**Background**

Schools that teach mechanics and sensing need a metal building kit that pupils of 10 to 14 screw together themselves in a dry classroom. The kit will in time offer nine models. This job covers the first two, which stand ready at the same time:
- a motor-driven crank-rocker, which turns steady rotation into a swing;
- an ultrasonic rangefinder, in which a pupil slides a target and a programmable controller responds to its distance.

**Goals**

- 10,000 kits a year, at a cost to make of no more than 50 dollars each.
- The rocker swings through 70 degrees. The crank turns at 80 to 200 rpm against a drag of 0.02 N m.
- The target slides over 200 mm with a finger push of no more than 1 N.
- Both models run at once, each without mains power.

**Constraints**

- Each model, with its cables plugged in, fits on a shelf 600 x 160 mm with 140 mm of headroom. Together they weigh no more than 1.2 kg.
- Pieces bolt to the metal kits that schools already own: M4 screws, holes on an 8 mm grid.
- Schools' accessories run on 7.4 V. Their sensor leads have RJ11 plugs, their computers use USB, and their 9 to 15 V adapters have 5.5 x 2.1 mm plugs, centre positive.
- A pupil may lean on the frame of either model with 100 N without bending it for good.
- A pupil may hold the driven mechanism still without damaging it.
- A press of 8 N on the controller's switch or buttons does not tip the model.
- Rechargeable cells can be reached only with a tool, and a fixing screw that is too long must not touch them. Their housing meets UL 94 V-0.

The designer's answer:

**A swing of 70 degrees on an 8 mm grid**

The grid leaves me few choices for the linkage, which helps. I put the two fixed pivots 88 mm apart, with a coupler of 80 and a rocker of 56. A 24 mm crank then swings the rocker 51 degrees, a 32 mm crank 70 and a 40 mm crank 91. So the crank is 32. It can turn right round, because 32 + 88 = 120 is less than 80 + 56 = 136. The angle between coupler and rocker never falls below 44 degrees, so the coupler always pushes usefully.

Both pivots sit 28 mm above the base beam, and the links run in front of it. The crank pin can then pass below the beam's top. With the pivots high enough for the crank to clear the beam, the model would grow by at least 32 + 4 - 28 = 8 mm. As it is, the upright rocker reaches 120 mm from the floor.

**What the crank needs, and what a stall does**

The crank needs 0.02 N m. A bought 25 mm gearmotor with a 45:1 spur gearbox is rated at 0.09 N m and turns at 120 rpm on 6 V. Without a reducer the motor would spin at about 5,400 rpm. An ordinary hobby servo doesn't turn endlessly, so it is out.

Stall torque is 0.35 N m at 6 V, so a full pack gives at most 0.35 x 8.4 / 6 = 0.49 N m. At the crank pin that is 0.49 / 0.032 = 15 N, with the coupler square to the crank. The crank link is a chain of rings in 2 mm aluminium, bolted to the hub at two rings. Its weakest section is the 3.3 mm neck, 20 mm from the pin. The bending stress there is 15 x 20 / 3.7 = 81 MPa, against a yield of about 190 for 5052-H32. Some twist comes on top, since the coupler runs 8 mm in front.

A resettable fuse on the motor's terminal holds 0.75 A and trips at 1.3 A, so it cuts a stall. I estimate some 10 s for that.

The rocker turns on a 4 mm stainless shaft in a brass bush 12 mm long. The link is keyed to the shaft, so the wear falls on the bush and not on a 2 mm edge of sheet. The bush's M8 shank and the motor's 7 mm boss both fit an 8.1 mm hole, so one bracket serves both pivots.

**One beam for frame and track**

A folded sheet channel would be cheap, but the target would then need a separate rail. I choose a 24 x 8 mm extrusion in 6063-T6. Its sides have recesses 1.2 mm deep that act as the carriage's track, its top has a slot for M4 nuts, and its ends can be tapped. All three beams are sawn from it: 272, 512 and 112 mm. A second extrusion, 24 mm square, makes the feet of the crank-rocker.

Through a pair of holes the beam keeps a section modulus of about 106 mm³. A 100 N load in the middle gives:
- base beam, 264 mm between feet: 100 x 264 / 4 / 106 = 62 MPa;
- long beam, 414 mm between feet: 100 x 414 / 4 / 106 = 98 MPa.

Both stay well under the alloy's yield of about 170 MPa.

**A target that slides without rails or bearings**

The carriage is a small plate on four screws, each with an acetal ring that runs in the beam's side recess. Ball-bearing wheels would run more freely, but they spend money where 1 N is allowed. The carriage weighs about 60 g, so with a friction coefficient of 0.2 it drags with 0.06 x 9.8 x 0.2 = 0.12 N.

The rings reach 0.9 mm under the beam's lips, and 0.45 with all play taken to one side. That is why the holes in rings and plate are 4.1 mm, not the kit's usual 4.2.

Travel is 238 mm, from the end foot to the transducers. The extra 38 allows for the short range in which an ultrasonic sensor can't hear its own echo. The 70 mm disc covers both transducers.

The carriage's screws hang below the beam, so the beam stands 11 mm above the floor, and 1.6 mm remains under the screw ends.

**Keeping the controller upright**

The controller lies across the beam, with its switch 38 mm off the centre line. The rangefinder weighs about 0.55 kg, or 5.4 N. On a second 36 mm foot it would tip at 5.4 x 18 / 20 = 4.9 N. I give the far foot a wall 64 mm wide under the controller's edge, and taper the foot to 32 at the beam's end.

**Cells that a screw can't reach**

Two lithium-ion 18650 cells in series give 7.4 V and weigh 90 g. Six nickel AA cells would weigh about 160 g, and there are two packs. Each pack has a protection and charging board, and its one 5.5 x 2.1 socket both feeds the model and takes the school's adapter.

The housing is V-0 ABS in three mouldings. Five screws from below hold the frame and lid. The pack's own mounting threads are closed brass inserts with 8 mm of thread, and those in its ends are dome nuts, so too long a screw bottoms in metal. The pack sits on a long link bolted across the beam, the same piece as the coupler.

**Making 120,000 sheet pieces a year**

Each kit has twelve pieces of aluminium sheet: five links, a disc, four brackets and two feet. At that number the 50 dollar limit favours stamping over laser cutting. All are 5052, 2 mm thick for links, disc and brackets and 1.5 for the feet. The clear carriage plate, one per kit, is laser cut and needs no die. Hub, collars, shaft and bush are turned. Spacers, rings, tray and pack are moulded.

**Cables and order of assembly**

A twin lead runs from the motor to its pack, and its plug is the switch. On the rangefinder, an RJ11 cable joins sensor and controller, and a short lead joins controller and pack.

Packs, sensor and controller arrive assembled, and the motor comes with its fuse and lead soldered on. The crank-rocker goes feet, beam, brackets, motor, crank, rocker, coupler, pack. On the rangefinder the carriage must slide on before the end foot, which then keeps it there. Apart from the scale strip, which is stuck on, every joint a pupil makes comes apart again. Whether pupils of 10 to 14 manage all this themselves is to be tested.

**Check against the brief**

- Nine models: two are laid out here. The other seven are to be tested.
- Cost: not costed; suppliers' quotes must settle it before release. The shared beam section, stamped sheet, shared bracket, spur gearbox and plain sliding rings serve it.
- Swing: met, 70 degrees.
- Crank speed: met by calculation. With flat cells, at 5 V, it is 100 x (1 - 0.02 / 0.29) = 93 rpm under drag; unloaded on a full pack it is 120 x 8.4 / 6 = 168.
- Drag of 0.02 N m: met, 0.09 rated; the slipping clutch asked for below will pass 0.04.
- Target travel: met, 238 mm. How close the sensor still reads is to be tested.
- Finger push: met by calculation if the pupil pushes the plate. A push at the disc's centre acts 57 mm above rings only 24 apart, and binds if friction exceeds 24 / (2 x 57) = 0.21. That is too close to the 0.2 assumed above, so the carriage needs a low push tab or rings further apart. To be tested.
- Both run at once without mains: met, a pack each.
- Shelf: met. The rangefinder takes about 542 x 137 x 119 mm with its plugs and cables, the crank-rocker 288 x 112 x 120.
- Mass: met, about 1.0 kg.
- Grid, M4, 7.4 V, RJ11, USB and adapter: met, with 4.2 mm holes 8 mm apart, two 3.7 V cells, RJ11 and USB-B sockets, and packs that charge from 9 to 15 V, centre positive. But an adapter also fits the controller's inlet and would put up to 15 V on the accessories, so that inlet needs an overvoltage cut-off.
- Leaning with 100 N: met for the beams; the sheet feet and brackets still have to be worked out. The long beam would sag up to 4.7 mm, so from about 34 N the carriage's screws can touch the table. I accept that for a low beam.
- Holding the mechanism still: missed near the ends of the swing. The coupler force there rises well above 15 N, and a rocker held halfway along yields at 190 x 3.7 / 28 = 25 N. In mid-swing it is to be tested: the last gear pair carries up to 0.49 / 0.0046 = 107 N, above the supplier's 6 V stall, until the fuse trips. So before release the hub needs a slipping clutch, set to about 0.04 N m, twice the drag, and tested for wear, since the fuse won't trip while it slips. The coupler, at 0.04 / 0.032 = 1.3 N when square to the crank, then reaches 25 N only within 3 degrees of the crank's line, where it has less than 0.1 mm left to push and a hand gives that much, and the last gears carry 0.04 / 0.0046 = 9 N.
- Tipping: about 5.4 x 28 / 9.4 = 16 N at the switch, measured from the line between the two feet's corners. For the buttons I estimate about 10 N, but they aren't drawn yet: 8 N allows them at most 5.4 x 28 / 8 = 19 mm outside that line. To be tested.
- Cells behind a tool, and safe from long screws: met. V-0: open until an ABS grade is chosen that is listed V-0 at the housing's thinnest places, which are thinner than its 1.8 mm wall.

The linkage has no guard and no stop button, so fingers can be pinched. With the slipping hub, the push 8 mm from the crank's axis falls from 61 N to 0.04 / 0.008 = 5 N; the pinch near the ends of the swing must be measured before release, and the links need a clear guard if it still hurts. The cells are watched singly but not balanced. I accept that for cost.

The model that follows still has no clutch, no guard, no cut-off at the controller's inlet and no push tab or wider ring spacing on the carriage. For the clutch, friction faces and a spring have to be worked out that fit the 15 mm between the motor's screw heads and the coupler. A flat plate in front would leave the links open from above and behind, so the guard has to be a cover, within the 20 mm of headroom that the upright rocker leaves.

design.py (build123d, millimetres) builds the pieces and their assembly, and ends with product, the parts list, where each made piece names the folder of its shop programs. Its other words: bodies: what moves as one, the first standing still; joins: how the copies of a body hold; joints: a tree, each at 0 in the pose drawn; stops: copies that meet at the end of a range; loops: pins that close a linkage; couples: gears, screws, belts and cables; cables: drawn only; order: each copy with the way it comes from, and how far; show: about six seconds of the product at work; yearly: how many are made in a year; spec: the ratings, loads, sizes and flows of such a product; drives: what moves each axis; tools: tool points with their payload. Part 1 of 2:

FILE: design.py
"""Metal mechanism kit: a motor-driven crank-rocker and an ultrasonic rangefinder, built from the same parts."""

import functools
import math

from build123d import *


# Kit grid
PITCH = 8
HOLE = 4.2  # clears M4
BIG_HOLE = 8  # clears the gearmotor's 7 mm boss
SEAT = 8.1  # clears the rocker bush's M8 shank
SHEET = 2
BEND_R = 2
M4, M3 = 4, 3
M4_CORE, M3_CORE = 3.3, 2.5

# Beams
BEAM_W, BEAM_H = 24, 8
BASE_L, LONG_L, CROSS_L = 272, 512, 112
BASE_HOLES, LONG_HOLES, CROSS_HOLES = 34, 64, 13
TRACK_H, TRACK_DEPTH = 6, 1.2  # recess in each side, in which the carriage runs
SLOT_MOUTH, SLOT_W, SLOT_LIP, SLOT_DEPTH = 4.8, 7.2, 1.5, 6.6  # T-slot for an ISO 4032 M4 nut
PORT_ARM, SQUARE_PORT_ARM, PORT_H, PORT_W = 1.2, 1.8, 5.6, 4.6  # screw ports: an upright slit in the beams, a cross in the square foot
END_THREAD = 7
EDGE_R = 0.4
SQUARE, SQUARE_L, SQUARE_CORE = 24, 56, 8.4
SQUARE_RECESS, SQUARE_RECESS_W = 0.4, 6.4
SQUARE_HOLES = 4

# Links and disc
RING_D, NECK_R = 7.8, 0.8
CRANK_RINGS, ROCKER_RINGS, LONG_RINGS = 6, 8, 11
KEY_PLAY, KEY_ANGLE = 0.1, 105  # the rocker's D-hole, and its flat from the link's line
DISC_D, DISC_GRID, DISC_SLOT_R, DISC_SLOT_ARC, DISC_SLOTS = 70, 5, 29, 32, 6

# Motor bracket
AXIS_H, CROWN_R = 28, 15
EAR_R, EAR_X, EAR_HOLE = 4, 16, 3.5
MOTOR_HOLE, MOTOR_HOLE_R = 3.2, 8.5  # 25GA gearmotor face: two M3 holes, 17 apart
STAR_SLOT_L, STAR_SLOT_R = 4.4, 8.2
LEG_SLOT_L, LEG_SLOT_Z = 8, 10
TOE_L, TOE_HOLE = 12.5, 7.5

# Angle bracket
ANGLE_L, ANGLE_MID, ANGLE_SLOT_L, CORNER_R = 30, 18, 5.6, 1.5

# End foot
FOOT_L, FOOT_W, FOOT_H, FOOT_T = 28, 36, 11, 1.5
FOOT_GAP, FOOT_RELIEF = 0.2, 0.5
FOOT_HOLE_Z, FOOT_HOLE, FOOT_MID_HOLE = 4, 3.5, 4.6
FAR_L, FAR_W, FAR_TAIL_W, FAR_HOLES = 72, 64, 32, 7  # the far foot, whose wide end takes a press on the controller's buttons

# Hub, collars, shaft, spacers
SHAFT_D, SHAFT_FLAT, SHAFT_L, SHAFT_PLAY = 4, 0.4, 30, 0.03
JOURNAL = (4.5, 17.5)  # the rocker shaft is round between these, and has a flat at each end
HUB_D, HUB_T, HUB_SET_ANGLE = 24, 6, 45
COLLAR_D, COLLAR_T = 10, 5
CHAMFER = 0.3
SPACER_D, SPACER_T, THIN_SPACER_T = 7, 3, 2
# The rings reach 0.9 under the beam's lips, and 0.45 with carriage and screws pushed aside; they have 0.4 of play up and down and 0.2 to 0.6 sideways
GUIDE_D, GUIDE_T, GUIDE_HOLE = 9.9, 5.6, 4.1
BUSH_D, BUSH_PITCH, BUSH_L, BUSH_HEAD_D, BUSH_HEAD_T = 8, 0.75, 12, 10, 3.5  # the rocker's panel bush, M8 x 0.75
BUSH_THREAD = 7.3  # runs out inside the bracket

# Fasteners
HEX_AF, HEAD_H, NUT_H, LOCK_NUT_H, SET_L = 7, 2.8, 3.2, 5, 5
TAPPING_D, TAPPING_L, TAPPING_PILOT, TAPPING_HOLE = 2.2, 19, 1.7, 2.4
PANEL_NUT_AF, PANEL_NUT_H = 10, 2
DOME_D, DOME_H, DOME_THREAD = 6.6, 8, 4.8  # DIN 1587 M4
INSERT_D, INSERT_L, INSERT_THREAD = 5.6, 9, 8  # closed at its inner end, so that too long a screw bottoms in brass

# Gearmotor, 25GA370
GEARBOX_D, GEARBOX_L, GEARBOX_FACE, GEARBOX_WALL = 25, 21, 4, 0.7
CAN_D, CAN_L, OUTPUT_L = 24.4, 31, 15
TERMINAL_X, TERMINAL_L, TERMINAL_T = 8.5, 4, 0.4
REAR_PLATE, END_CAP, JOINT_W, VENT_W = 3, 1.6, 0.3, 3  # seams round gearbox and can, and the vents in the can's shoulder
FUSE_D, FUSE_T, FUSE_LEAD, FUSE_PITCH, FUSE_DROP = 7, 3, 0.5, 5, 6.5  # PTC on one terminal
MODULE, MOTOR_TEETH, WHEEL_TEETH, PINION_TEETH, OUTPUT_TEETH = 0.4, 12, 22, 10, 23
CLUSTERS, CLUSTER_Z, CLUSTER_STEP, CLUSTER_H, WHEEL_T, GEAR_PIN = 4, -17.6, 2.7, 5.3, 1.5, 1.5
ROTOR_SHAFT, RUN = 2, 0.05

# Carriage and scale
PLATE_L, PLATE_W, PLATE_T, PLATE_R = 33, 41, 3, 4
GUIDE_X, GUIDE_Y = 12, 16
SCALE_START, SCALE_L, SCALE_W, SCALE_T, SCALE_ZONE, SCALE_ZONES = 84, 216, 5.6, 0.1, 24, 7

# Power pack
PACK_W, PACK_FLAT, PACK_H, PACK_L, PACK_R, PACK_BEVEL = 52, 36, 28, 100, 2, 1.2
WALL, RIB, SEAM, DRAFT = 1.8, 1.2, 0.1, 1
PACK_MID = PACK_H / 2
TONGUE_W, TONGUE_TOP_W, TONGUE_Z = 46, 38, 21
LID_Z, LID_END, LID_BULGE, LID_BULGE_W, LID_BULGE_ROOT = 22, 31, 24, 10, 26
LATCH_W, LATCH_TIP_W, LATCH_Z, LATCH_SLOT_W, LATCH_SLOT_H, LATCH_SLOT_Z = 11, 6.5, 22.8, 4, 1.3, 24.6
THUMB_W, THUMB_L, THUMB_Y, THUMB_DEPTH = 7, 4, 21, 0.3
LID_TONGUE_W, LID_TONGUE_L, LID_STROKE, PEG_TAPER = 7, 3, 4, 8
BARS, BAR_W, BAR_ROOT, WIRE_WAY = (-32, 12), 8, 19, 16  # the frame's bars over the cells
POST_X, POST_Y, POST_D, POST_BORE, POST_Z, POST_FLOOR, BOSS_D = 14, 43, 7.2, 4.8, 17, 1.6, 4.6
MOUNT_Y, MOUNT_BOSS_D, MOUNT_ROOF = 24, 9, 1.5
POCKET_Y, POCKET_Z, KEEPER_Y = 40, 18, 45
CELL_D, CELL_L, CELL_BUTTON, CELL_X, CELL_Z, CELL_START = 18.4, 65, 1.2, 12, 14.5, -38.4  # 18650, 5.6 apart
SADDLES, SADDLE_Z, CELL_BAY = (-32, -12, 12), 13, 18.7  # the bay takes the largest 18650, 18.6 across
STRIP_T, BRIDGE_L, BRIDGE_W, BRIDGE_EYE, TAG_W, TAG_EYE, TAG_HOLE, TAG_LEAN = 0.3, 30, 6, 5.5, 4, 11, 1.5, 35  # the eyes lie clear of the cells
INSULATOR_D, INSULATOR_BORE, INSULATOR_T = 18, 10, 0.3
JACK_Y, JACK_HOLE, JACK_X, JACK_NOSE = 34, 8, 20, 4.5
JACK_L, JACK_W, JACK_H, JACK_AXIS = 14, 9, 11, 6.5  # barrel socket 5.5 x 2.1
JACK_LUGS, LUG_SLOT, LUG = ((-13.7, 0, 90), (-7.7, 0, 90), (-10.7, 4.7, 0)), (3, 1), (2.2, 0.4, 3.5)  # DC-005: place and turn of pin, sleeve and switch lug
GUARD_L, GUARD_W, GUARD_T, GUARD_NOTCH_W = 38, 19, 1.2, 10.6  # protection board
GUARD_Y, GUARD_Z = 38.2, PACK_MID - JACK_AXIS - GUARD_T
XH_AT, XH_PITCH, XH_SOCKET, XH_PLUG, XH_FLOOR, XH_GRIP = (-1.5, -6.2), 2.5, (9.9, 5.75, 7), (8, 4.1, 7.8), 2, 0.06  # JST XH, three poles: plus, middle and minus of the cells
LAMP_AT, LAMP_HOLE = (-14.5, -3), 2  # charge lamp under the board, and its window in the floor
BARREL_D, BARREL_L, PLUG_D, PLUG_L, PLUG_TAIL, PLUG_TAIL_X = 5.5, 11, 10, 14, 15, 9

# Controller tray, measured from the middle of the cross beam
TRAY_X, TRAY_Y, TRAY_WAIST, TRAY_EAR_Y, TRAY_NOSE_X, TRAY_NOSE_Y = 46.5, 58.5, 41, 38, 35, 53
SKIRT_Z, SKIRT_LEAN, ARCH_Z, DECK_Z, RIM_Z = 6.5, 2.4, 13, 18, 23.5
SHOULDER_X, SHOULDER_SLOPE = 36.2, 20  # the deck falls away beside the rim
TAB_W, TAB_TIP_W, TAB_Z, TAB_BLEND = 38, 24, -4.4, 5
HOOK_X, HOOK_W, HOOK_T, HOOK_GAP, HOOK_BITE, HOOK_H, HOOK_ROOT = 24, 5, 1.4, 1.7, 0.7, 2, 13.2
LEDGE_Y, LEDGE_L, BOARD_PLAY = (-46, -25.5, 1.2, 31, 46), 2.2, 0.25

# Boards
BOARD_T = 1.6
MAIN_W, MAIN_L, MAIN_Z, BOARD_R = 68, 104, 21.4, 1.5
RJ_W, RJ_H, RJ_L, RJ_PITCH, RJ_FIRST, RJ_PORTS = 12.4, 15, 14, 13.2, -18.6, 4
RJ_PLUG_W, RJ_PLUG_H, RJ_PLUG_L, RJ_AXIS, RJ_DEPTH, RJ_PEG, RJ_PEG_X = 9.65, 6.6, 13, 6, 11, 3.2, 4  # RJ11 6P4C
RJ_PEG_BACK = 6  # the side-entry socket's pegs, from its mouth
USB_W, USB_H, USB_L, USB_AT = 12, 11, 16.4, (-35, -33.6)  # USB-B
USB_LUG_X, USB_LUG_HOLE = 10.3, 2.3
INLET_AT, SWITCH_AT = (35, 38), (-31, 38)
TERMINAL_AT, TERMINAL_STRIP, TERMINAL_WAYS = (29.4, -10), (8, 80, 9), 8
HEADER_PITCH, HEADER_H, PORT_PINS = 2.54, 8.5, 5
PIN_PORTS = [*[(17.5, -37.5 + 17 * k) for k in range(4)], (-12, 47), (3, 47)]
SERIAL_AT = (17.5, -49.5)
CPU_AT, CPU_W, CPU_L, CPU_T, CPU_ROWS, CPU_PINS, CPU_PITCH, CPU_STAND = (-4.5, -7), 25, 45, 1.2, 40, 11, 2, 1.5
SENSOR_W, SENSOR_H, SENSOR_R, SENSOR_TAB_W, SENSOR_TAB_ROOT, SENSOR_DROP, SENSOR_RIM = 101, 24, 3.5, 24, 38, 17, 4.5
EYE_D, EYE_L, EYE_X = 16, 12, 20

# Crank-rocker layout
BASE_TOP = SQUARE + BEAM_H
END_X = (BASE_L - PITCH) / 2
CRANK_X, ROCKER_X, PACK_X = 4, -84, 100
CRANK_ANGLE = 18.3  # from upright
AXIS_Z = BASE_TOP + AXIS_H
FACE_Y = -PITCH - TOE_HOLE
PIVOT_PLAY, SHAFT_PROUD = 0.1, 0.9
LINK_Y = FACE_Y - BUSH_HEAD_T - PIVOT_PLAY - COLLAR_T
COUPLER_Y = LINK_Y - SHEET - 2 * SPACER_T
CRANK_R, ROCKER_R, COUPLER_R = (CRANK_RINGS - 2) * PITCH, (ROCKER_RINGS - 1) * PITCH, (LONG_RINGS - 1) * PITCH

# Rangefinder layout, measured from the long beam's free end
RANGEFINDER = Pos(-125, 130, 0) * Rot(0, 0, 55)
LONG_TOP = FOOT_H + BEAM_H
CARRIAGE_X, SENSOR_X, CONTROLLER_X, FAR_PACK_X = 203, 314, 404, 500
FOOT_X, FAR_FOOT_X = 1.5 * PITCH, LONG_L - FAR_L / 2  # the far foot's rear holes share the screws of the pack's link
GUIDE_Z = FOOT_H + (BEAM_H - TRACK_H) / 2
PLATE_Z = GUIDE_Z + GUIDE_T + 2 * SPACER_T
SEAT_Z = PLATE_Z + PLATE_T + SPACER_T
TARGET_X = CARRIAGE_X + ANGLE_MID
TOP_ROW = ANGLE_MID + PITCH

SIDES = (-1, 1)
ON_FLOOR = (Align.CENTER, Align.CENTER, Align.MIN)


def sin(degrees):
    return math.sin(math.radians(degrees))


def cos(degrees):
    return math.cos(math.radians(degrees))


def tan(degrees):
    return math.tan(math.radians(degrees))


def block(x, y, z):
    """A box between the limits x, y and z."""
    x, y, z = sorted(x), sorted(y), sorted(z)
    return Solid.make_box(x[1] - x[0], y[1] - y[0], z[1] - z[0], Plane((x[0], y[0], z[0])))


def peg(at, way, d, length, draft=0):
    """A cylinder, or a cone that narrows by its draft."""
    plane = Plane(at, z_dir=way)
    return Solid.make_cone(d / 2, d / 2 - length * tan(draft), length, plane) if draft else Solid.make_cylinder(d / 2, length, plane)


def rib(x, y, root, tip, draft=DRAFT / 2):
    """A drafted box that has the limits x and y at its tip and thickens toward its root."""
    x, y, grow = sorted(x), sorted(y), abs(tip - root) * tan(draft)
    loops = [Wire.make_polygon([(x[0] - g, y[0] - g, z), (x[1] + g, y[0] - g, z), (x[1] + g, y[1] + g, z), (x[0] - g, y[1] + g, z)]) for g, z in ((grow, root), (0, tip))]
    faces = Solid.make_loft(loops, ruled=True).faces()
    return Solid(Shell([Face(face.outer_wire()) for face in faces])).fix()


def mirrored(half):
    """The corners of an outline that is symmetric about its second axis, counter-clockwise."""
    return [*half, *[(-u, v) for u, v in reversed(half)]]


# ---------------------------------------------------------------- extrusions

def screw_port(arm, crossed=False):
    with BuildSketch() as port:
        Circle(M4_CORE / 2)
        SlotOverall(PORT_H, arm, rotation=90)
        if crossed:
            SlotOverall(PORT_W, arm)
    return port.sketch


def t_slot():
    """Open toward +y, its mouth on y = 0."""
    with BuildSketch() as slot:
        Polygon(*mirrored([(SLOT_W / 2, -SLOT_DEPTH), (SLOT_W / 2, -SLOT_LIP), (SLOT_MOUTH / 2, -SLOT_LIP), (SLOT_MOUTH / 2, 1)]), align=None)
    return slot.sketch


def beam_section():
    with BuildSketch() as section:
        RectangleRounded(BEAM_W, BEAM_H, EDGE_R)
        with GridLocations(BEAM_W, 0, 2, 1):
            Rectangle(2 * TRACK_DEPTH, TRACK_H, mode=Mode.SUBTRACT)
        with Locations((0, BEAM_H / 2)):
            add(t_slot(), mode=Mode.SUBTRACT)
        fillet([v for v in section.vertices() if abs(v.X) < PITCH], EDGE_R)
        with GridLocations(2 * PITCH, 0, 2, 1):
            add(screw_port(PORT_ARM), mode=Mode.SUBTRACT)
    return section.sketch


def square_section():
    with BuildSketch() as section:
        RectangleRounded(SQUARE, SQUARE, EDGE_R)
        with PolarLocations(SQUARE / 2, 4):
            add(t_slot(), rotation=-90, mode=Mode.SUBTRACT)
        fillet([v for v in section.vertices() if min(abs(v.X), abs(v.Y)) < SLOT_W], EDGE_R)
        with PolarLocations(SQUARE / 2, 4), GridLocations(0, (SQUARE + SLOT_MOUTH) / 2, 1, 2):
            RectangleRounded(2 * SQUARE_RECESS, SQUARE_RECESS_W, 0.9 * SQUARE_RECESS, mode=Mode.SUBTRACT)
        RectangleRounded(SQUARE_CORE, SQUARE_CORE, EDGE_R, mode=Mode.SUBTRACT)
        with GridLocations(2 * PITCH, 2 * PITCH, 2, 2):
            add(screw_port(SQUARE_PORT_ARM, crossed=True), rotation=45, mode=Mode.SUBTRACT)
    return section.sketch


def beam(length, holes, tapped=False):
    with BuildPart() as part:
        extrude(Plane.YZ * beam_section(), length / 2, both=True)
        with BuildSketch(), GridLocations(PITCH, 2 * PITCH, holes, 2):
            Circle(HOLE / 2)
        extrude(amount=BEAM_H, both=True, mode=Mode.SUBTRACT)
        if tapped:
            with GridLocations(length - END_THREAD, 2 * PITCH, 2, 2):
                Cylinder(M4 / 2, END_THREAD, rotation=(0, 90, 0), mode=Mode.SUBTRACT)
    return part.part


def make_base_beam():
    return beam(BASE_L, BASE_HOLES)


def make_long_beam():
    return beam(LONG_L, LONG_HOLES)


def make_cross_beam():
    return beam(CROSS_L, CROSS_HOLES, tapped=True)


def make_square_foot():
    with BuildPart() as part:
        extrude(Plane.YZ * square_section(), SQUARE_L / 2, both=True)
        with GridLocations(2 * PITCH, 2 * PITCH, SQUARE_HOLES, 2):
            Cylinder(HOLE / 2, SQUARE, mode=Mode.SUBTRACT)
    return part.part


# ---------------------------------------------------------------- sheet pieces

def link_face(rings):
    """A chain of rings along +x from the origin."""
    with BuildSketch() as face:
        with Locations(*[(k * PITCH, 0) for k in range(rings)]):
            Circle(RING_D / 2)
        waist = math.sqrt((RING_D / 2 + NECK_R) ** 2 - (PITCH / 2) ** 2)
        with Locations(*[((k + 0.5) * PITCH, 0) for k in range(rings - 1)]):
            Polygon((-PITCH / 2, 0), (0, -waist), (PITCH / 2, 0), (0, waist), align=None)
            with GridLocations(0, 2 * waist, 1, 2):
                Circle(NECK_R, mode=Mode.SUBTRACT)
        with Locations(*[(k * PITCH, 0) for k in range(rings)]):
            Circle(HOLE / 2, mode=Mode.SUBTRACT)
    return face.sketch


def flat_piece(face, thickness):
    with BuildPart() as part:
        extrude(face, thickness, dir=(0, 0, 1))
    return part.part


def make_crank_link():
    return flat_piece(link_face(CRANK_RINGS), SHEET)


def rocker_face():
    """Its first ring has a D-hole, which keys it to the shaft."""
    with BuildSketch() as key:
        Circle((SHAFT_D + KEY_PLAY) / 2)
        with Locations(((SHAFT_D + KEY_PLAY) / 2 - SHAFT_FLAT, 0)):
            Rectangle(SHAFT_D, SHAFT_D, align=(Align.MIN, Align.CENTER), mode=Mode.SUBTRACT)
    with BuildSketch() as face:
        add(link_face(ROCKER_RINGS))
        Circle(HOLE / 2)
        add(key.sketch, rotation=KEY_ANGLE, mode=Mode.SUBTRACT)
    return face.sketch


def make_rocker_link():
    return flat_piece(rocker_face(), SHEET)


def make_long_link():
    return flat_piece(link_face(LONG_RINGS), SHEET)


def disc_face():
    with BuildSketch() as face:
        Circle(DISC_D / 2)
        Circle(BIG_HOLE / 2, mode=Mode.SUBTRACT)
        with GridLocations(PITCH, PITCH, DISC_GRID, DISC_GRID):
            Circle(HOLE / 2, mode=Mode.SUBTRACT)
        for k in range(DISC_SLOTS):
            start = 90 + 360 * k / DISC_SLOTS - DISC_SLOT_ARC / 2
            SlotArc(Edge.make_circle(DISC_SLOT_R, start_angle=start, end_angle=start + DISC_SLOT_ARC), HOLE, mode=Mode.SUBTRACT)
    return face.sketch


def make_disc():
    return flat_piece(disc_face(), SHEET)


def bend(radius, thickness):
    """Section of a right-angle bend whose outer faces lie on the sketch's two axes."""
    with BuildSketch() as section:
        with Locations((radius + thickness, radius + thickness)):
            Circle(radius + thickness)
            Circle(radius, mode=Mode.SUBTRACT)
        Rectangle(radius + thickness, radius + thickness, align=Align.MIN, mode=Mode.INTERSECT)
    return section.sketch


def bracket(upright, toe):
    """An upright with its outer face on y = 0 and a toe toward +y on z = 0, joined by one bend."""
    with BuildPart() as part:
        extrude(Plane.XZ * upright, SHEET, dir=(0, 1, 0))
        extrude(toe, SHEET, dir=(0, 0, 1))
        extrude(Plane.YZ * bend(BEND_R, SHEET), BEAM_W / 2, both=True)
    return part.part


def leg(length):
    """The flat of a bracket's leg, from the end of the bend to its rounded tip."""
    with BuildSketch() as face:
        with Locations((0, BEND_R + SHEET)):
            Rectangle(BEAM_W, length - BEND_R - SHEET, align=(Align.CENTER, Align.MIN))
        fillet(face.vertices().group_by(Axis.Y)[-1], CORNER_R)
    return face.sketch


def motor_bracket_upright():
    with BuildSketch() as face:
        with Locations((0, AXIS_H)):
            Circle(CROWN_R)
            Rectangle(2 * CROWN_R, CROWN_R, align=(Align.CENTER, Align.MAX), mode=Mode.SUBTRACT)
            SlotCenterToCenter(2 * EAR_X, 2 * EAR_R)
        add(leg(AXIS_H))
        fillet([v for v in face.vertices() if abs(abs(v.Y - AXIS_H) - EAR_R) < 0.01 and abs(v.X) < CROWN_R], SHEET / 2)
        with Locations((0, AXIS_H)):
            Circle(SEAT / 2, mode=Mode.SUBTRACT)
            with PolarLocations(MOTOR_HOLE_R, 4):
                Circle(MOTOR_HOLE / 2, mode=Mode.SUBTRACT)
            with PolarLocations(STAR_SLOT_R, 4, 45):
                SlotOverall(STAR_SLOT_L, MOTOR_HOLE, mode=Mode.SUBTRACT)
            with PolarLocations(EAR_X, 3, 180, 270):
                Circle(EAR_HOLE / 2, mode=Mode.SUBTRACT)
        with Locations(*[(s * PITCH, LEG_SLOT_Z) for s in SIDES]):
            SlotOverall(LEG_SLOT_L, HOLE, rotation=90, mode=Mode.SUBTRACT)
    return face.sketch


def motor_bracket_toe():
    with BuildSketch() as face:
        add(leg(TOE_L))
        with Locations(*[(s * PITCH, TOE_HOLE) for s in SIDES]):
            Circle(HOLE / 2, mode=Mode.SUBTRACT)
    return face.sketch


def make_motor_bracket():
    return bracket(motor_bracket_upright(), motor_bracket_toe())


def angle_leg(slotted):
    with BuildSketch() as face:
        add(leg(ANGLE_L))
        with Locations((0, ANGLE_MID)):
            Circle(BIG_HOLE / 2, mode=Mode.SUBTRACT)
            with GridLocations(PITCH, PITCH, 3, 3):
                Circle(HOLE / 2, mode=Mode.SUBTRACT)
        if slotted:
            with Locations((0, ANGLE_MID - PITCH / 2)), GridLocations(2 * PITCH, PITCH, 2, 2):
                SlotOverall(ANGLE_SLOT_L, HOLE, rotation=90, mode=Mode.SUBTRACT)
    return face.sketch


def make_angle_bracket():
    return bracket(angle_leg(True), angle_leg(False))


def make_end_foot():
    """A folded box, open below; its top face lies on z = FOOT_H."""
    zone = 2 * FOOT_T
    wall_top = FOOT_H - zone
    with BuildPart() as part:
        with Locations((0, 0, FOOT_H - FOOT_T)):
            Box(FOOT_L - 2 * zone, FOOT_W - 2 * zone, FOOT_T, align=ON_FLOOR)
        for turn in range(0, 360, 90):
            end = turn % 180 == 0
            reach, span = (FOOT_L / 2, FOOT_W) if end else (FOOT_W / 2, FOOT_L)
            outward = Vector(cos(turn), sin(turn), 0)
            across = Vector(0, 0, 1).cross(outward)
            extrude(Plane(outward * reach + Vector(0, 0, FOOT_H), -outward, -across) * bend(FOOT_T, FOOT_T), span / 2 - zone, both=True)
            with BuildSketch(Plane(outward * reach, across, outward)):
                Rectangle(span - 2 * zone, wall_top, align=(Align.CENTER, Align.MIN))
                Rectangle(span if end else span - 2 * (FOOT_T + FOOT_GAP), wall_top - FOOT_RELIEF, align=(Align.CENTER, Align.MIN))
                if not end:
                    with Locations((0, FOOT_HOLE_Z)):
                        Circle(FOOT_MID_HOLE / 2, mode=Mode.SUBTRACT)
                        with GridLocations(2 * PITCH, 0, 2, 1):
                            Circle(FOOT_HOLE / 2, mode=Mode.SUBTRACT)
            extrude(amount=-FOOT_T)
        # Slots run from the screw holes round the bend and down each end
        for sx in SIDES:
            for y in (-PITCH, PITCH):
                add(block((sx * PITCH, sx * FOOT_L), (y - HOLE / 2, y + HOLE / 2), (FOOT_HOLE_Z, FOOT_H)), mode=Mode.SUBTRACT)
                add(peg((sx * PITCH, y, FOOT_HOLE_Z), (sx, 0, 0), HOLE, FOOT_L), mode=Mode.SUBTRACT)
        with Locations((0, 0, FOOT_H)), GridLocations(PITCH, 2 * PITCH, 3, 2):
            Hole(HOLE / 2, FOOT_T)
    return part.part


FAR_ENDS = ((-1, FAR_W), (1, FAR_TAIL_W))


def far_foot_top():
    with BuildSketch() as face:
        Polygon(*mirrored([(width / 2, s * (FAR_L / 2 - 2 * FOOT_T)) for s, width in FAR_ENDS]), align=None)
        with GridLocations(2 * PITCH, PITCH, 2, FAR_HOLES):
            Circle(HOLE / 2, mode=Mode.SUBTRACT)
    return face.sketch


def far_foot_wall(width):
    """From the floor up to the bend."""
    with BuildSketch() as face:
        Rectangle(width, FOOT_H - 2 * FOOT_T, align=(Align.CENTER, Align.MIN))
        fillet(face.vertices().group_by(Axis.Y)[0], CORNER_R)
    return face.sketch


def make_far_foot():
    """A tapered plate along y, folded down at both ends; its top face lies on z = FOOT_H."""
    with BuildPart() as part:
        extrude(Plane.XY.offset(FOOT_H) * far_foot_top(), FOOT_T, dir=(0, 0, -1))
        for s, width in FAR_ENDS:
            extrude(Plane((0, s * FAR_L / 2, FOOT_H), (0, -s, 0), (s, 0, 0)) * bend(FOOT_T, FOOT_T), width / 2, both=True)
            extrude(Plane.XZ.offset(-s * FAR_L / 2) * far_foot_wall(width), FOOT_T, dir=(0, -s, 0))
    return part.part


def carriage_plate_face():
    with BuildSketch() as face:
        RectangleRounded(PLATE_L, PLATE_W, PLATE_R)
        with GridLocations(2 * GUIDE_X, 2 * GUIDE_Y, 2, 2):
            Circle(GUIDE_HOLE / 2, mode=Mode.SUBTRACT)
        with GridLocations(2 * PITCH, 2 * PITCH, 2, 2):
            Circle(HOLE / 2, mode=Mode.SUBTRACT)
    return face.sketch


def make_carriage_plate():
    return flat_piece(carriage_plate_face(), PLATE_T)


def scale_face():
    """Adhesive film; a notch in its upper edge marks the end of each distance zone."""
    with BuildSketch() as face:
        Rectangle(SCALE_L, SCALE_W, align=(Align.MIN, Align.CENTER))
        with Locations(*[(k * SCALE_ZONE, SCALE_W / 2) for k in range(1, SCALE_ZONES + 1)]):
            Rectangle(SCALE_W / 4, SCALE_W / 4, rotation=45, mode=Mode.SUBTRACT)
    return face.sketch


def make_scale_strip():
    return flat_piece(scale_face(), SCALE_T)


def bridge_face():
    """Its ear lifts the middle wire into the groove between the cells."""
    with BuildSketch() as face:
        Rectangle(BRIDGE_L, BRIDGE_W)
        Rectangle(TAG_W, BRIDGE_EYE + TAG_W / 2, align=(Align.CENTER, Align.MIN))
        fillet(face.vertices(), 1)
        with Locations((0, BRIDGE_EYE)):
            Circle(TAG_HOLE / 2, mode=Mode.SUBTRACT)
    return face.sketch


def tag_face():
    """Welded at the origin; its wire is soldered into the eye beforehand."""
    with BuildSketch() as face:
        with Locations((0, (TAG_EYE - 1) / 2)):
            SlotCenterToCenter(TAG_EYE + 1, TAG_W, rotation=90)
        with Locations((0, TAG_EYE)):
            Circle(TAG_HOLE / 2, mode=Mode.SUBTRACT)
    return face.sketch


def make_cell_bridge():
    return flat_piece(bridge_face(), STRIP_T)


def make_cell_tag():
    return flat_piece(tag_face(), STRIP_T)


# ---------------------------------------------------------------- round pieces

def ring(outside, bore, thickness, edge=0):
    with BuildPart() as part:
        Cylinder(outside / 2, thickness, align=ON_FLOOR)
        Cylinder(bore / 2, thickness, align=ON_FLOOR, mode=Mode.SUBTRACT)
        if edge:
            chamfer(part.edges().filter_by(GeomType.CIRCLE), edge)
    return part.part


def make_hub():
    with BuildPart() as part:
        add(ring(HUB_D, SHAFT_D, HUB_T, CHAMFER))
        with PolarLocations(PITCH, 2):
            Hole(M4 / 2)
        with PolarLocations(PITCH, 2, 90):
            Hole(HOLE / 2)
        add(peg((0, 0, HUB_T / 2), (cos(HUB_SET_ANGLE), sin(HUB_SET_ANGLE), 0), M3, HUB_D), mode=Mode.SUBTRACT)
    return part.part


def make_collar():
    with BuildPart() as part:
        add(ring(COLLAR_D, SHAFT_D, COLLAR_T, CHAMFER))
        add(peg((0, 0, COLLAR_T / 2), (1, 0, 0), M3, COLLAR_D), mode=Mode.SUBTRACT)
    return part.part


def make_rocker_shaft():
    with BuildPart() as part:
        Cylinder((SHAFT_D - SHAFT_PLAY) / 2, SHAFT_L, align=ON_FLOOR)
        chamfer(part.edges().filter_by(GeomType.CIRCLE), CHAMFER)
        for flat in zip((0, SHAFT_L), JOURNAL):
            add(block((SHAFT_D / 2 - SHAFT_FLAT, SHAFT_D), (-SHAFT_D, SHAFT_D), flat), mode=Mode.SUBTRACT)
    return part.part


def make_rocker_bush():
    """Its head stands on z = 0; a panel nut on the shank clamps it to the bracket."""
    with BuildPart() as part:
        Cylinder(BUSH_HEAD_D / 2, BUSH_HEAD_T, align=ON_FLOOR)
        Cylinder(BUSH_D / 2, BUSH_L, align=ON_FLOOR)
        Hole(SHAFT_D / 2)
        rims = part.edges().filter_by(GeomType.CIRCLE).group_by(Axis.Z)
        chamfer(rims[0] + rims[-1], CHAMFER)
    return part.part


def make_spacer():
    return ring(SPACER_D, HOLE, SPACER_T)


def make_thin_spacer():
    return ring(SPACER_D, HOLE, THIN_SPACER_T)


def make_guide_ring():
    """Drafted both ways from the parting round its middle."""
    lean = GUIDE_T / 2 * tan(DRAFT / 2)
    with BuildPart() as part:
        with BuildSketch(Plane.XZ):
            Polygon((GUIDE_HOLE / 2 + lean, 0), (GUIDE_D / 2 - lean, 0), (GUIDE_D / 2, GUIDE_T / 2), (GUIDE_D / 2 - lean, GUIDE_T),
                    (GUIDE_HOLE / 2 + lean, GUIDE_T), (GUIDE_HOLE / 2, GUIDE_T / 2), align=None)
        revolve()
    return part.part


# ---------------------------------------------------------------- power pack

def pack_section(inset=0):
    with BuildSketch() as section:
        Polygon(*mirrored([(PACK_FLAT / 2, 0), (PACK_W / 2, PACK_MID), (PACK_FLAT / 2, PACK_H)]), align=None)
        if inset:
            offset(amount=-inset, kind=Kind.INTERSECTION)
        fillet(section.vertices(), max(PACK_R - inset, 0.6))
    return section.sketch


def pack_bar(inset, ends):
    """The pack's section along y, cut off at each end by the line through ends, a list of (y, z)."""
    with BuildPart() as part:
        extrude(Plane.XZ * pack_section(inset), PACK_L, both=True)
        with BuildSketch(Plane.YZ):
            Polygon(*mirrored(ends), align=None)
        extrude(amount=PACK_W, both=True, mode=Mode.INTERSECT)
    return part.part


@functools.cache
def pack_form():
    """The outside of the closed pack."""
    lean = (PACK_MID + 1) * tan(DRAFT)
    with BuildPart() as part:
        add(pack_bar(0, [(PACK_L / 2 - lean, -1), (PACK_L / 2, PACK_MID), (PACK_L / 2 - lean, PACK_H + 1)]))
        rim = [e for e in part.edges() if abs(e.center().Y) > PACK_L / 2 - 1 and e.length < PACK_FLAT]
        chamfer(rim, PACK_BEVEL)
    return part.part


def pack_room(opens, inset=WALL):
    """The inside, its ends drafted for a core that leaves upward (1) or downward (-1)."""
    lean = opens * (PACK_MID + 1) * tan(DRAFT)
    return pack_bar(inset, [(PACK_L / 2 - inset - lean, -1), (PACK_L / 2 - inset + lean, PACK_H + 1)])


def end_prism(half, start):
    """A symmetric outline in x and z, from y = start out through that end of the pack."""
    with BuildPart() as part:
        with BuildSketch(Plane.XZ.offset(-start)):
            Polygon(*mirrored(half), align=None)
        extrude(amount=math.copysign(PACK_R + WALL, -start))
    return part.part


def base_zone(play=0):
    """All that belongs to the base: the lower half, and a tongue that rises at each end."""
    tongue = [(TONGUE_W / 2 + play, PACK_MID), (TONGUE_TOP_W / 2 + play, TONGUE_Z + play)]
    with BuildPart() as part:
        add(block((-PACK_W, PACK_W), (-PACK_L, PACK_L), (-1, PACK_MID)))
        for s in SIDES:
            add(end_prism(tongue, s * (PACK_L / 2 - WALL - 1)))
    return part.part


def lid_zone(play=0):
    """All that lies above the lid's lower edge, up to its curved seam."""
    with BuildPart() as part:
        with BuildSketch(Plane.XY.offset(LID_Z + play)) as plan:
            Polygon(*mirrored([(PACK_W, -PACK_L), (PACK_W, LID_END - play), (LID_BULGE_ROOT / 2 + play, LID_END - play), (LID_BULGE_W / 2 + play, LID_BULGE - play)]), align=None)
            fillet([v for v in plan.vertices() if abs(v.X) < PACK_FLAT], 2 * PACK_R)
        extrude(amount=PACK_H - LID_Z + 1, taper=DRAFT if play else -DRAFT)
    return part.part


def under_lid():
    """The room that the lid leaves to the frame."""
    return pack_bar(WALL + SEAM, [(PACK_L, 0), (PACK_L, PACK_H)])


def latch_zone(play=0):
    return end_prism([(LATCH_TIP_W / 2 + play, LATCH_Z - play), (LATCH_W / 2 + play, PACK_H - WALL + SEAM)], -PACK_L / 2 + WALL + play)


def pack_posts():
    return [(sx * POST_X, sy * POST_Y) for sx in SIDES for sy in SIDES]


def pack_screws():
    """Four screws hold the frame, and one between the cells holds the lid."""
    return [*pack_posts(), (0, 0)]


def cell_rooms():
    return [peg((s * CELL_X, CELL_START - STRIP_T - SEAM, CELL_Z + (CELL_BAY - CELL_D) / 2), (0, 1, 0), CELL_BAY, CELL_L + 2 * (STRIP_T + SEAM)) for s in SIDES]


def base_pins():
    """The holes that open to the base's underside."""
    pins = [peg((0, s * MOUNT_Y, 0), (0, 0, 1), INSERT_D, INSERT_L + 2 * SEAM, DRAFT) for s in SIDES]
    pins.append(peg((LAMP_AT[0], GUARD_Y + LAMP_AT[1], 0), (0, 0, 1), LAMP_HOLE, WALL))
    seat = GUARD_Z - POST_FLOOR
    for x, y in pack_screws():
        pins += [peg((x, y, 0), (0, 0, 1), POST_BORE + 0.1, seat, DRAFT / 2),
                 peg((x, y, seat), (0, 0, 1), TAPPING_HOLE + 0.2, (GUARD_Z if x else POST_Z) - seat, DRAFT / 2)]
    return pins


def end_hole(side, length=2 * WALL):
    return peg((0, side * (PACK_L / 2 - WALL - 0.2), PACK_MID), (0, side, 0), HOLE, length)


def jack_hole():
    return peg((JACK_X + 1, JACK_Y, PACK_MID), (1, 0, 0), JACK_HOLE, PACK_W / 2)


@functools.cache
def make_pack_base():
    inner = PACK_L / 2 - WALL
    nut_half = HEX_AF / 2 + SEAM
    with BuildPart() as saddles:
        for y in SADDLES:
            add(rib((-PACK_W, PACK_W), (y - RIB / 2, y + RIB / 2), 1, SADDLE_Z))
        add(rib((-RIB / 2, RIB / 2), SADDLES[1:], 1, SADDLE_Z - 1))
        for s in SIDES:
            # Closed boss of a mounting insert
            add(peg((0, s * MOUNT_Y, 1), (0, 0, 1), MOUNT_BOSS_D, INSERT_L + 2 * SEAM + MOUNT_ROOF - 1, DRAFT / 2))
        add(cell_rooms(), mode=Mode.SUBTRACT)
        # Stops at both ends of the cells
        stop = CELL_START + CELL_L + STRIP_T + 2 * SEAM
        for s in SIDES:
            add(rib((s * (MOUNT_BOSS_D / 2 + 1.5), s * PACK_W), (stop, stop + RIB), 1, SADDLE_Z))
        add(rib((-PACK_W, PACK_W), (-POCKET_Y, RIB - POCKET_Y), 1, SADDLE_Z))
        add(pack_room(1, WALL / 2), mode=Mode.INTERSECT)
    with BuildPart() as part:
        add(pack_form())
        add(base_zone(), mode=Mode.INTERSECT)
        add(pack_room(1), mode=Mode.SUBTRACT)
        add(saddles.part)
        for x, y in pack_screws():
            add(peg((x, y, 1), (0, 0, 1), POST_D + 0.1, GUARD_Z - 1, DRAFT / 2))
        for x, y in pack_posts():
            add(rib((x - RIB / 2, x + RIB / 2), (y, math.copysign(inner + 0.5, y)), 1, GUARD_Z - 1))
        # The lid's post, with a lead-in for the boss that slides onto it
        add(peg((0, 0, GUARD_Z), (0, 0, 1), BOSS_D + 0.4, POST_Z - GUARD_Z, DRAFT / 2))
        chamfer([e for e in part.edges().filter_by(GeomType.CIRCLE) if e.arc_center == Vector(0, 0, POST_Z)], CHAMFER)
        # Ledge under the board's plug
        add(rib((XH_AT[0] - RIB / 2, XH_AT[0] + RIB / 2), (MOUNT_Y + INSERT_D / 2 + 0.5, GUARD_Y - GUARD_W / 2 + RIB), 1, GUARD_Z))
        for s in SIDES:
            # Pocket of a captive M4 dome nut behind the end hole, in which too long a screw bottoms
            add(rib((-nut_half - RIB, nut_half + RIB), (s * (POCKET_Y - RIB + SEAM), s * (POCKET_Y - SEAM)), 1, POCKET_Z))
            for sx in SIDES:
                add(rib((sx * (nut_half + SEAM), sx * (nut_half + RIB)), (s * (POCKET_Y - RIB + SEAM), s * (inner + 0.5)), 1, POCKET_Z))
            add(rib((-RIB / 2, RIB / 2), (s * (POCKET_Y - 0.5), s * (inner + 0.5)), 1, PACK_MID - HEX_AF / 2 / cos(30)))
            add(end_hole(s), mode=Mode.SUBTRACT)
        add(base_pins(), mode=Mode.SUBTRACT)
        add(jack_hole(), mode=Mode.SUBTRACT)
    return part.part


def latch_peg(play, length, taper=0):
    """Enters the slot in the lid's latch and holds that end of the lid down."""
    with BuildPart() as part:
        with BuildSketch(Plane.XZ.offset(PACK_L / 2 - WALL - 0.5)), Locations((0, LATCH_SLOT_Z)):
            SlotOverall(LATCH_SLOT_W - 2 * play, LATCH_SLOT_H - 2 * play)
        extrude(amount=length, taper=taper)
    return part.part


def pilot(x, y, top):
    return peg((x, y, POST_Z), (0, 0, 1), TAPPING_PILOT + 0.05, top - POST_Z, DRAFT / 2)


@functools.cache
def make_pack_frame():
    inner, ceiling = PACK_L / 2 - WALL, PACK_H - WALL
    with BuildPart() as deck:
        # Two bars keep the cells in their saddles; the first runs on to the end wall and covers the bridge
        for y in BARS:
            add(rib((-PACK_W, PACK_W), (y - BAR_W / 2, y + BAR_W / 2), ceiling, BAR_ROOT))
        add(rib((-WIRE_WAY / 2, WIRE_WAY / 2), (-PACK_L, PACK_L), BAR_ROOT - 1, ceiling - WALL), mode=Mode.SUBTRACT)
        add(block((-PACK_W, PACK_W), (-inner - 0.5, BARS[0]), (ceiling - WALL, ceiling)))
        add(under_lid() + (pack_room(-1, WALL / 2) - lid_zone()), mode=Mode.INTERSECT)
        add(cell_rooms(), mode=Mode.SUBTRACT)
    with BuildPart() as part:
        add(pack_form())
        add(base_zone(SEAM), mode=Mode.SUBTRACT)
        add(pack_room(-1), mode=Mode.SUBTRACT)
        add(lid_zone() - under_lid(), mode=Mode.SUBTRACT)
        add(deck.part)
        add(rib((-LATCH_W / 2 - 1, LATCH_W / 2 + 1), (-inner - 0.5, -inner + RIB), ceiling - 1, LID_Z))
        add(latch_zone(SEAM), mode=Mode.SUBTRACT)
        add(latch_peg(SEAM / 2, WALL - 0.2, PEG_TAPER))
        for x, y in pack_posts():
            # The rear bosses clamp the protection board onto the base's posts
            root, tip, blind = (ceiling + 0.5, GUARD_Z + GUARD_T, ceiling) if y > 0 else (ceiling - 1, GUARD_Z, ceiling - WALL)
            add(peg((x, y, root), (0, 0, -1), BOSS_D + 0.3, root - tip, DRAFT / 2))
            add(peg((x, y, tip), (0, 0, 1), TAPPING_HOLE + 0.2, POST_Z - tip, DRAFT / 2), mode=Mode.SUBTRACT)
            add(pilot(x, y, blind), mode=Mode.SUBTRACT)
        for s in SIDES:
            # Keeps the end nut in its pocket
            root = ceiling + (0.5 if s > 0 else -1)
            add(rib((-2, 2), (s * KEEPER_Y, s * (KEEPER_Y + RIB)), root, PACK_MID + HEX_AF / 2 / cos(30) + SEAM))
            add(rib((-RIB / 2, RIB / 2), (s * (KEEPER_Y + RIB / 2), s * (inner - 0.5 if s < 0 else inner + 0.5)), root, LID_Z))
        add(jack_hole(), mode=Mode.SUBTRACT)
    return part.part


def lid_tongue():
    ceiling = PACK_H - WALL
    with BuildPart() as part:
        add(block((-LID_TONGUE_W / 2, LID_TONGUE_W / 2), (LID_BULGE - LID_TONGUE_L, LID_BULGE + LID_TONGUE_L), (ceiling - SEAM - RIB, ceiling - SEAM)))
        chamfer(part.edges().group_by(Axis.Y)[-1].sort_by(Axis.Z)[-1], RIB / 2)
    return part.part


@functools.cache
def make_pack_lid():
    ceiling = PACK_H - WALL
    with BuildPart() as part:
        add(pack_form())
        add(lid_zone(SEAM), mode=Mode.INTERSECT)
        extrude(Plane.XZ * pack_section(WALL), PACK_L, both=True, mode=Mode.SUBTRACT)
        add(latch_zone() & pack_form())
        add(latch_peg(0, 2 * WALL), mode=Mode.SUBTRACT)
        add(block((-LID_TONGUE_W / 2, LID_TONGUE_W / 2), (LID_BULGE - LID_TONGUE_L, LID_BULGE - 0.5), (ceiling - RIB, ceiling + 0.5)))
        add(lid_tongue())
        # A screw from below holds the lid shut, so that it opens only with a tool
        add(peg((0, 0, ceiling + 0.5), (0, 0, -1), BOSS_D + 0.2, ceiling + 0.5 - POST_Z, DRAFT / 2))
        add(pilot(0, 0, ceiling), mode=Mode.SUBTRACT)
        with BuildSketch(Plane.XY.offset(PACK_H)):
            Polygon((0, THUMB_Y - THUMB_L), (THUMB_W / 2, THUMB_Y), (-THUMB_W / 2, THUMB_Y), align=None)
        extrude(amount=-THUMB_DEPTH, mode=Mode.SUBTRACT)
    return part.part


# ---------------------------------------------------------------- controller tray

def tray_plan(inset):
    half = [(TRAY_NOSE_X, -TRAY_Y), (TRAY_X, -TRAY_NOSE_Y), (TRAY_X, -TRAY_EAR_Y), (TRAY_WAIST, -TRAY_EAR_Y + 3)]
    half += [(x, -y) for x, y in reversed(half)]
    with BuildSketch() as plan:
        Polygon(*mirrored(half), align=None)
        if inset:
            offset(amount=-inset, kind=Kind.INTERSECTION)
        fillet([v for v in plan.vertices() if abs(v.Y) > TRAY_EAR_Y + 6], 7 - inset)
    return plan.sketch


def tray_form(inset=0):
    """The skirt's outside, or with an inset the room under the deck."""
    height = DECK_Z - SKIRT_Z
    with BuildPart() as part:
        extrude(Plane.XY.offset(SKIRT_Z) * tray_plan(inset), height - inset, taper=math.degrees(math.atan(SKIRT_LEAN / height)))
        crease, edge = (SHOULDER_X - inset * tan(SHOULDER_SLOPE / 2), DECK_Z - inset), TRAY_X + 1
        with BuildSketch(Plane.XZ):
            Polygon(*mirrored([(edge, 0), (edge, crease[1] - (edge - crease[0]) * tan(SHOULDER_SLOPE)), crease]), align=None)
        extrude(amount=2 * TRAY_Y, both=True, mode=Mode.INTERSECT)
    return part.part


def hook_places():
    return [(sx * HOOK_X, sy) for sx in SIDES for sy in SIDES]


def hook_window(x, side):
    """The way for the steel that forms the underside of a hook's barb."""
    face = MAIN_L / 2 + BOARD_PLAY
    return rib((x - HOOK_W / 2 - SEAM, x + HOOK_W / 2 + SEAM), (side * (face - 1.8), side * face), HOOK_ROOT - WALL, MAIN_Z + BOARD_T + BOARD_PLAY)


def hook_well(x, side, wall=0):
    """The well in the deck that gives a hook its length, or with a wall the cup round it."""
    face, half = MAIN_L / 2 + BOARD_PLAY, HOOK_W / 2 + HOOK_GAP + wall
    back = TRAY_Y if wall else face + HOOK_T + RIB
    return rib((x - half, x + half), (side * (face - 3.2 - wall), side * back), DECK_Z + (-0.5 if wall else 0), HOOK_ROOT - wall)


def tab_holes(side, length=2 * WALL):
    return [peg((k * PITCH, side * (CROSS_L / 2 - 0.2), 0), (0, side, 0), HOLE, length) for k in (-1, 0, 1)]

@functools.cache
def make_tray():
    half_w, half_l = MAIN_W / 2 + BOARD_PLAY, MAIN_L / 2 + BOARD_PLAY
    barb_z = MAIN_Z + BOARD_T + BOARD_PLAY
    lean = (SKIRT_Z - TAB_Z) * tan(DRAFT / 2)
    with BuildPart() as tab:
        with BuildSketch(Plane.YZ):
            Polygon((CROSS_L / 2 + lean, TAB_Z + 1), (CROSS_L / 2 + lean + 0.5, TAB_Z), (TRAY_Y - lean, TAB_Z),
                    (TRAY_Y, SKIRT_Z), (TRAY_Y - 1.5, ARCH_Z - 1), (CROSS_L / 2 - 0.6 * lean, ARCH_Z - 1), align=None)
        extrude(amount=TAB_W, both=True)
        with BuildSketch(Plane.XZ) as outline:
            Polygon(*mirrored([(TAB_TIP_W / 2, TAB_Z), (TAB_W / 2, SKIRT_Z), (TAB_W / 2 + TAB_BLEND, SKIRT_Z), (TAB_W / 2 + TAB_BLEND + 0.2, ARCH_Z)]), align=None)
            fillet(outline.vertices().group_by(Axis.Y)[1].sort_by(Axis.X)[1:3], TAB_BLEND)
            fillet(outline.vertices().group_by(Axis.Y)[0], 3)
        extrude(amount=-2 * TRAY_Y, mode=Mode.INTERSECT)
    with BuildPart() as rim:
        with BuildSketch(Plane.XY.offset(DECK_Z)):
            RectangleRounded(2 * (half_w + WALL), 2 * (half_l + WALL), BOARD_R + WALL)
        extrude(amount=RIM_Z - DECK_Z, taper=DRAFT)
        with BuildSketch(Plane.XY.offset(DECK_Z)):
            RectangleRounded(2 * half_w, 2 * half_l, BOARD_R)
        extrude(amount=RIM_Z - DECK_Z, taper=-DRAFT, mode=Mode.SUBTRACT)
        for x, s in hook_places():
            add(rib((x - HOOK_W / 2 - HOOK_GAP - SEAM, x + HOOK_W / 2 + HOOK_GAP + SEAM), (s * (half_l - 1), s * TRAY_Y), RIM_Z, DECK_Z, DRAFT), mode=Mode.SUBTRACT)
        # Lowered under the mouths of the sockets
        add(block((-TRAY_X, -half_w + 0.5), (USB_AT[1] - USB_W, SWITCH_AT[1] + 6), (MAIN_Z + BOARD_T - SEAM, RIM_Z)), mode=Mode.SUBTRACT)
        add(block((half_w - 0.5, TRAY_X), (INLET_AT[1] - 6, INLET_AT[1] + 6), (MAIN_Z + BOARD_T - SEAM, RIM_Z)), mode=Mode.SUBTRACT)
    with BuildPart() as part:
        add(tray_form())
        add(tray_form(WALL), mode=Mode.SUBTRACT)
        add(rib((-2 * TRAY_X, 2 * TRAY_X), (-TRAY_EAR_Y + 4, TRAY_EAR_Y - 4), SKIRT_Z, ARCH_Z, 10), mode=Mode.SUBTRACT)
        add([tab.part, tab.part.rotate(Axis.Z, 180), rim.part])
        for s in SIDES:
            add(tab_holes(s), mode=Mode.SUBTRACT)
            for y in LEDGE_Y:
                add(rib((s * (half_w - LEDGE_L), s * (half_w + 0.5)), (y - RIB / 2, y + RIB / 2), DECK_Z - 0.5, MAIN_Z))
            for y in (-TRAY_EAR_Y + 4, 0, TRAY_EAR_Y - 4):
                add(rib((s * PITCH - 2, s * PITCH + 2), (y - RIB / 2, y + RIB / 2), DECK_Z - 0.5, MAIN_Z))
        for x, s in hook_places():
            tip = MAIN_L / 2 - HOOK_BITE
            add(hook_well(x, s, RIB) & tray_form(WALL / 2))
            add(hook_well(x, s), mode=Mode.SUBTRACT)
            with BuildSketch(Plane.YZ.offset(x)):
                profile = [(half_l, HOOK_ROOT), (half_l + HOOK_T + 4 * SEAM, HOOK_ROOT), (half_l + HOOK_T + SEAM, HOOK_ROOT + 0.5), (half_l + HOOK_T - SEAM, barb_z + HOOK_H),
                           (half_l + 0.2, barb_z + HOOK_H), (tip, barb_z + 0.3), (tip, barb_z), (half_l, barb_z)]
                Polygon(*[(s * u, v) for u, v in profile[::s]], align=None)
            extrude(amount=HOOK_W / 2, both=True)
            add(hook_window(x, s), mode=Mode.SUBTRACT)
    return part.part


# ---------------------------------------------------------------- circuit boards

def plain_board(width, length):
    with BuildSketch() as face:
        RectangleRounded(width, length, BOARD_R)
    return face.sketch


def controller_face():
    with BuildSketch() as face:
        add(plain_board(MAIN_W, MAIN_L))
        with Locations(*[(RJ_PEG_BACK - MAIN_W / 2, RJ_FIRST + k * RJ_PITCH) for k in range(RJ_PORTS)]), GridLocations(0, 2 * RJ_PEG_X, 1, 2):
            Circle(RJ_PEG / 2, mode=Mode.SUBTRACT)
    return face.sketch


def protection_face():
    """Notched round the pocket of the rear nut."""
    with BuildSketch() as face:
        Rectangle(GUARD_L, GUARD_W)
        with Locations((0, POCKET_Y - RIB - 3 * SEAM - GUARD_Y)):
            Rectangle(GUARD_NOTCH_W, GUARD_W, align=(Align.CENTER, Align.MIN), mode=Mode.SUBTRACT)
        fillet(face.vertices(), 1)
        with Locations(*[(s * POST_X, POST_Y - GUARD_Y) for s in SIDES]):
            Circle(TAPPING_HOLE / 2, mode=Mode.SUBTRACT)
    return face.sketch


def lug_slots(x, y):
    """For a barrel socket whose front is at x, y."""
    with BuildSketch() as slots:
        for u, v, turn in JACK_LUGS:
            with Locations((x + u, y + v)):
                SlotOverall(*LUG_SLOT, rotation=turn)
    return slots.sketch


def sensor_face():
    low = -SENSOR_DROP - SENSOR_RIM
    with BuildSketch() as face:
        Polygon(*mirrored([(SENSOR_TAB_W / 2, low), (SENSOR_TAB_ROOT / 2, -SENSOR_H / 2), (SENSOR_W / 2, -SENSOR_H / 2), (SENSOR_W / 2, SENSOR_H / 2)]), align=None)
        fillet(face.vertices(), SENSOR_R)
        with Locations((0, -SENSOR_DROP)), GridLocations(PITCH, 0, 3, 1):
            Circle(HOLE / 2, mode=Mode.SUBTRACT)
        with GridLocations(2 * RJ_PEG_X, 0, 2, 1):
            Circle(RJ_PEG / 2, mode=Mode.SUBTRACT)
    return face.sketch


def make_controller_board():
    with BuildPart() as part:
        extrude(controller_face() - lug_slots(*INLET_AT), BOARD_T)
        with Locations((USB_AT[0] + USB_LUG_X, USB_AT[1])), GridLocations(0, USB_W, 1, 2):
            Hole(USB_LUG_HOLE / 2)
    return part.part


def make_processor_board():
    return flat_piece(plain_board(CPU_W, CPU_L), CPU_T)


def make_protection_board():
    return flat_piece(protection_face() - lug_slots(JACK_X, JACK_Y - GUARD_Y), GUARD_T)


def make_sensor_board():
    return flat_piece(sensor_face(), BOARD_T)


# ---------------------------------------------------------------- bought: fasteners

@functools.cache
def hexagon(height, across=HEX_AF):
    with BuildPart() as part:
        with BuildSketch():
            RegularPolygon(across / 2, 6, major_radius=False)
        extrude(amount=height)
        with BuildSketch(Plane.XZ):
            Polygon((0, 0), (across / 2, 0), (across / 2 + 1, 0.6), (across / 2 + 1, height - 0.6), (across / 2, height), (0, height), align=None)
        revolve(mode=Mode.INTERSECT)
    return part.part


def hex_socket(across, top, depth):
    with BuildPart() as part:
        with BuildSketch(Plane.XY.offset(top)):
            RegularPolygon(across / 2, 6, major_radius=False)
        extrude(amount=-depth)
    return part.part


def shank(d, length):
    with BuildPart() as part:
        Cylinder(d / 2, length, align=(Align.CENTER, Align.CENTER, Align.MAX))
        chamfer(part.edges().sort_by(Axis.Z)[0], 0.12 * d)
    return part.part


@functools.cache
def make_screw(length):
    """The kit's M4 screw: a low hexagon head with a hexagon socket."""
    with BuildPart() as part:
        add([hexagon(HEAD_H), shank(M4, length)])
        add(hex_socket(3, HEAD_H, 2.2), mode=Mode.SUBTRACT)
    return part.part


def make_nut():
    with BuildPart() as part:
        add(hexagon(NUT_H))
        Hole(M4 / 2)
    return part.part


def make_lock_nut():
    with BuildPart() as part:
        add(hexagon(NUT_H))
        with Locations((0, 0, NUT_H)):
            Cylinder(3.3, LOCK_NUT_H - NUT_H, align=ON_FLOOR)
        fillet(part.edges().sort_by(Axis.Z)[-1], 0.5)
        Hole(M4 / 2)
    return part.part


def make_dome_nut():
    with BuildPart() as part:
        add([hexagon(NUT_H), peg((0, 0, 0), (0, 0, 1), DOME_D, DOME_H)])
        fillet(part.edges().sort_by(Axis.Z)[-1], DOME_H - DOME_THREAD)
        Cylinder(M4 / 2, DOME_THREAD, align=ON_FLOOR, mode=Mode.SUBTRACT)
    return part.part


def make_panel_nut():
    with BuildPart() as part:
        add(hexagon(PANEL_NUT_H, PANEL_NUT_AF))
        Hole(BUSH_D / 2)
    return part.part


def make_insert():
    with BuildPart() as part:
        add(peg((0, 0, 0), (0, 0, 1), INSERT_D, INSERT_L, DRAFT))
        chamfer(part.edges().sort_by(Axis.Z)[-1], CHAMFER)
        Cylinder(M4 / 2, INSERT_THREAD, align=ON_FLOOR, mode=Mode.SUBTRACT)
    return part.part


def make_set_screw():
    with BuildPart() as part:
        add(shank(M3, SET_L))
        add(hex_socket(1.5, 0, 1.95), mode=Mode.SUBTRACT)
    return part.part


def make_motor_screw():
    with BuildPart() as part:
        with BuildSketch(Plane.XZ):
            with BuildLine():
                Polyline((1.15, 1.65), (0, 1.65), (0, 0), (2.85, 0), (2.85, 0.25))
                RadiusArc((2.85, 0.25), (1.15, 1.65), -3.5)
            make_face()
        revolve()
        add(shank(M3, 6))
        add(hex_socket(2, 1.65, 1), mode=Mode.SUBTRACT)
    return part.part


@functools.cache
def make_case_screw():
    with BuildPart() as part:
        with BuildSketch(Plane.XZ):
            Polygon((0, -TAPPING_L), (0.2, -TAPPING_L), (TAPPING_D / 2, 1.76 - TAPPING_L), (TAPPING_D / 2, 0), (2.1, 0), (2.1, 1.06), (1.4, 1.83), (0, 1.83), align=None)
        revolve()
        with Locations((0, 0, 1.83)), PolarLocations(0, 2, 0, 180):
            Box(2.2, 0.5, 2, mode=Mode.SUBTRACT)
    return part.part


# ---------------------------------------------------------------- bought: gearmotor, its output along +z from the face

PIN_A = Vector(0, MODULE * (MOTOR_TEETH + WHEEL_TEETH) / 2)
PIN_B_R, PIN_SPAN = MODULE * (PINION_TEETH + OUTPUT_TEETH) / 2, MODULE * (PINION_TEETH + WHEEL_TEETH) / 2
PIN_B = Vector(0, PIN_B_R).rotate(Axis.Z, math.degrees(math.acos((PIN_A.Y ** 2 + PIN_B_R ** 2 - PIN_SPAN ** 2) / (2 * PIN_A.Y * PIN_B_R))))
CLUSTER_PINS = [(PIN_A, PIN_B)[k % 2] for k in range(CLUSTERS)]
CAN_END = -GEARBOX_L - CAN_L
BRIDGE_Z = CLUSTER_Z + WHEEL_T + 0.7


def gear(teeth, start, width):
    """Involute teeth with backlash, the first on +x."""
    pitch = MODULE * teeth / 2
    base, tip, root = pitch * cos(20), pitch + MODULE, pitch - 1.25 * MODULE

    def flank(r, centre, side):
        roll = math.acos(min(base / r, 1))
        half = (math.pi * MODULE / 2 - 0.04) / (2 * pitch) + tan(20) - math.radians(20) - math.tan(roll) + roll
        return r * math.cos(centre + side * half), r * math.sin(centre + side * half)

    edges = []
    for k in range(teeth):
        centre, following = 2 * math.pi * k / teeth, 2 * math.pi * (k + 1) / teeth
        for side in SIDES:
            edges += [Edge.make_line(flank(root, centre, side), flank(base, centre, side)),
                      Edge.make_three_point_arc(*[flank(r, centre, side) for r in (base, (base + tip) / 2, tip)])]
        edges += [Edge.make_line(flank(tip, centre, -1), flank(tip, centre, 1)), Edge.make_line(flank(root, centre, 1), flank(root, following, -1))]
    return Pos(0, 0, start) * Solid.extrude(Face(Wire(edges)), (0, 0, width))


def make_gearbox_face():
    with BuildPart() as part:
        add(peg((0, 0, 0), (0, 0, -1), GEARBOX_D, GEARBOX_FACE))
        chamfer(part.edges().filter_by(GeomType.CIRCLE), CHAMFER)
        Cylinder(3.5, 2.4, align=ON_FLOOR)
        with BuildSketch(Plane.XY.offset(-GEARBOX_FACE)), Locations(PIN_A):
            Circle(GEAR_PIN)
            Circle(GEAR_PIN / 2, mode=Mode.SUBTRACT)
        extrude(amount=-CLUSTER_STEP)
        Hole((SHAFT_D + RUN) / 2)
        with PolarLocations(MOTOR_HOLE_R, 2):
            Hole(M3 / 2)
    return part.part
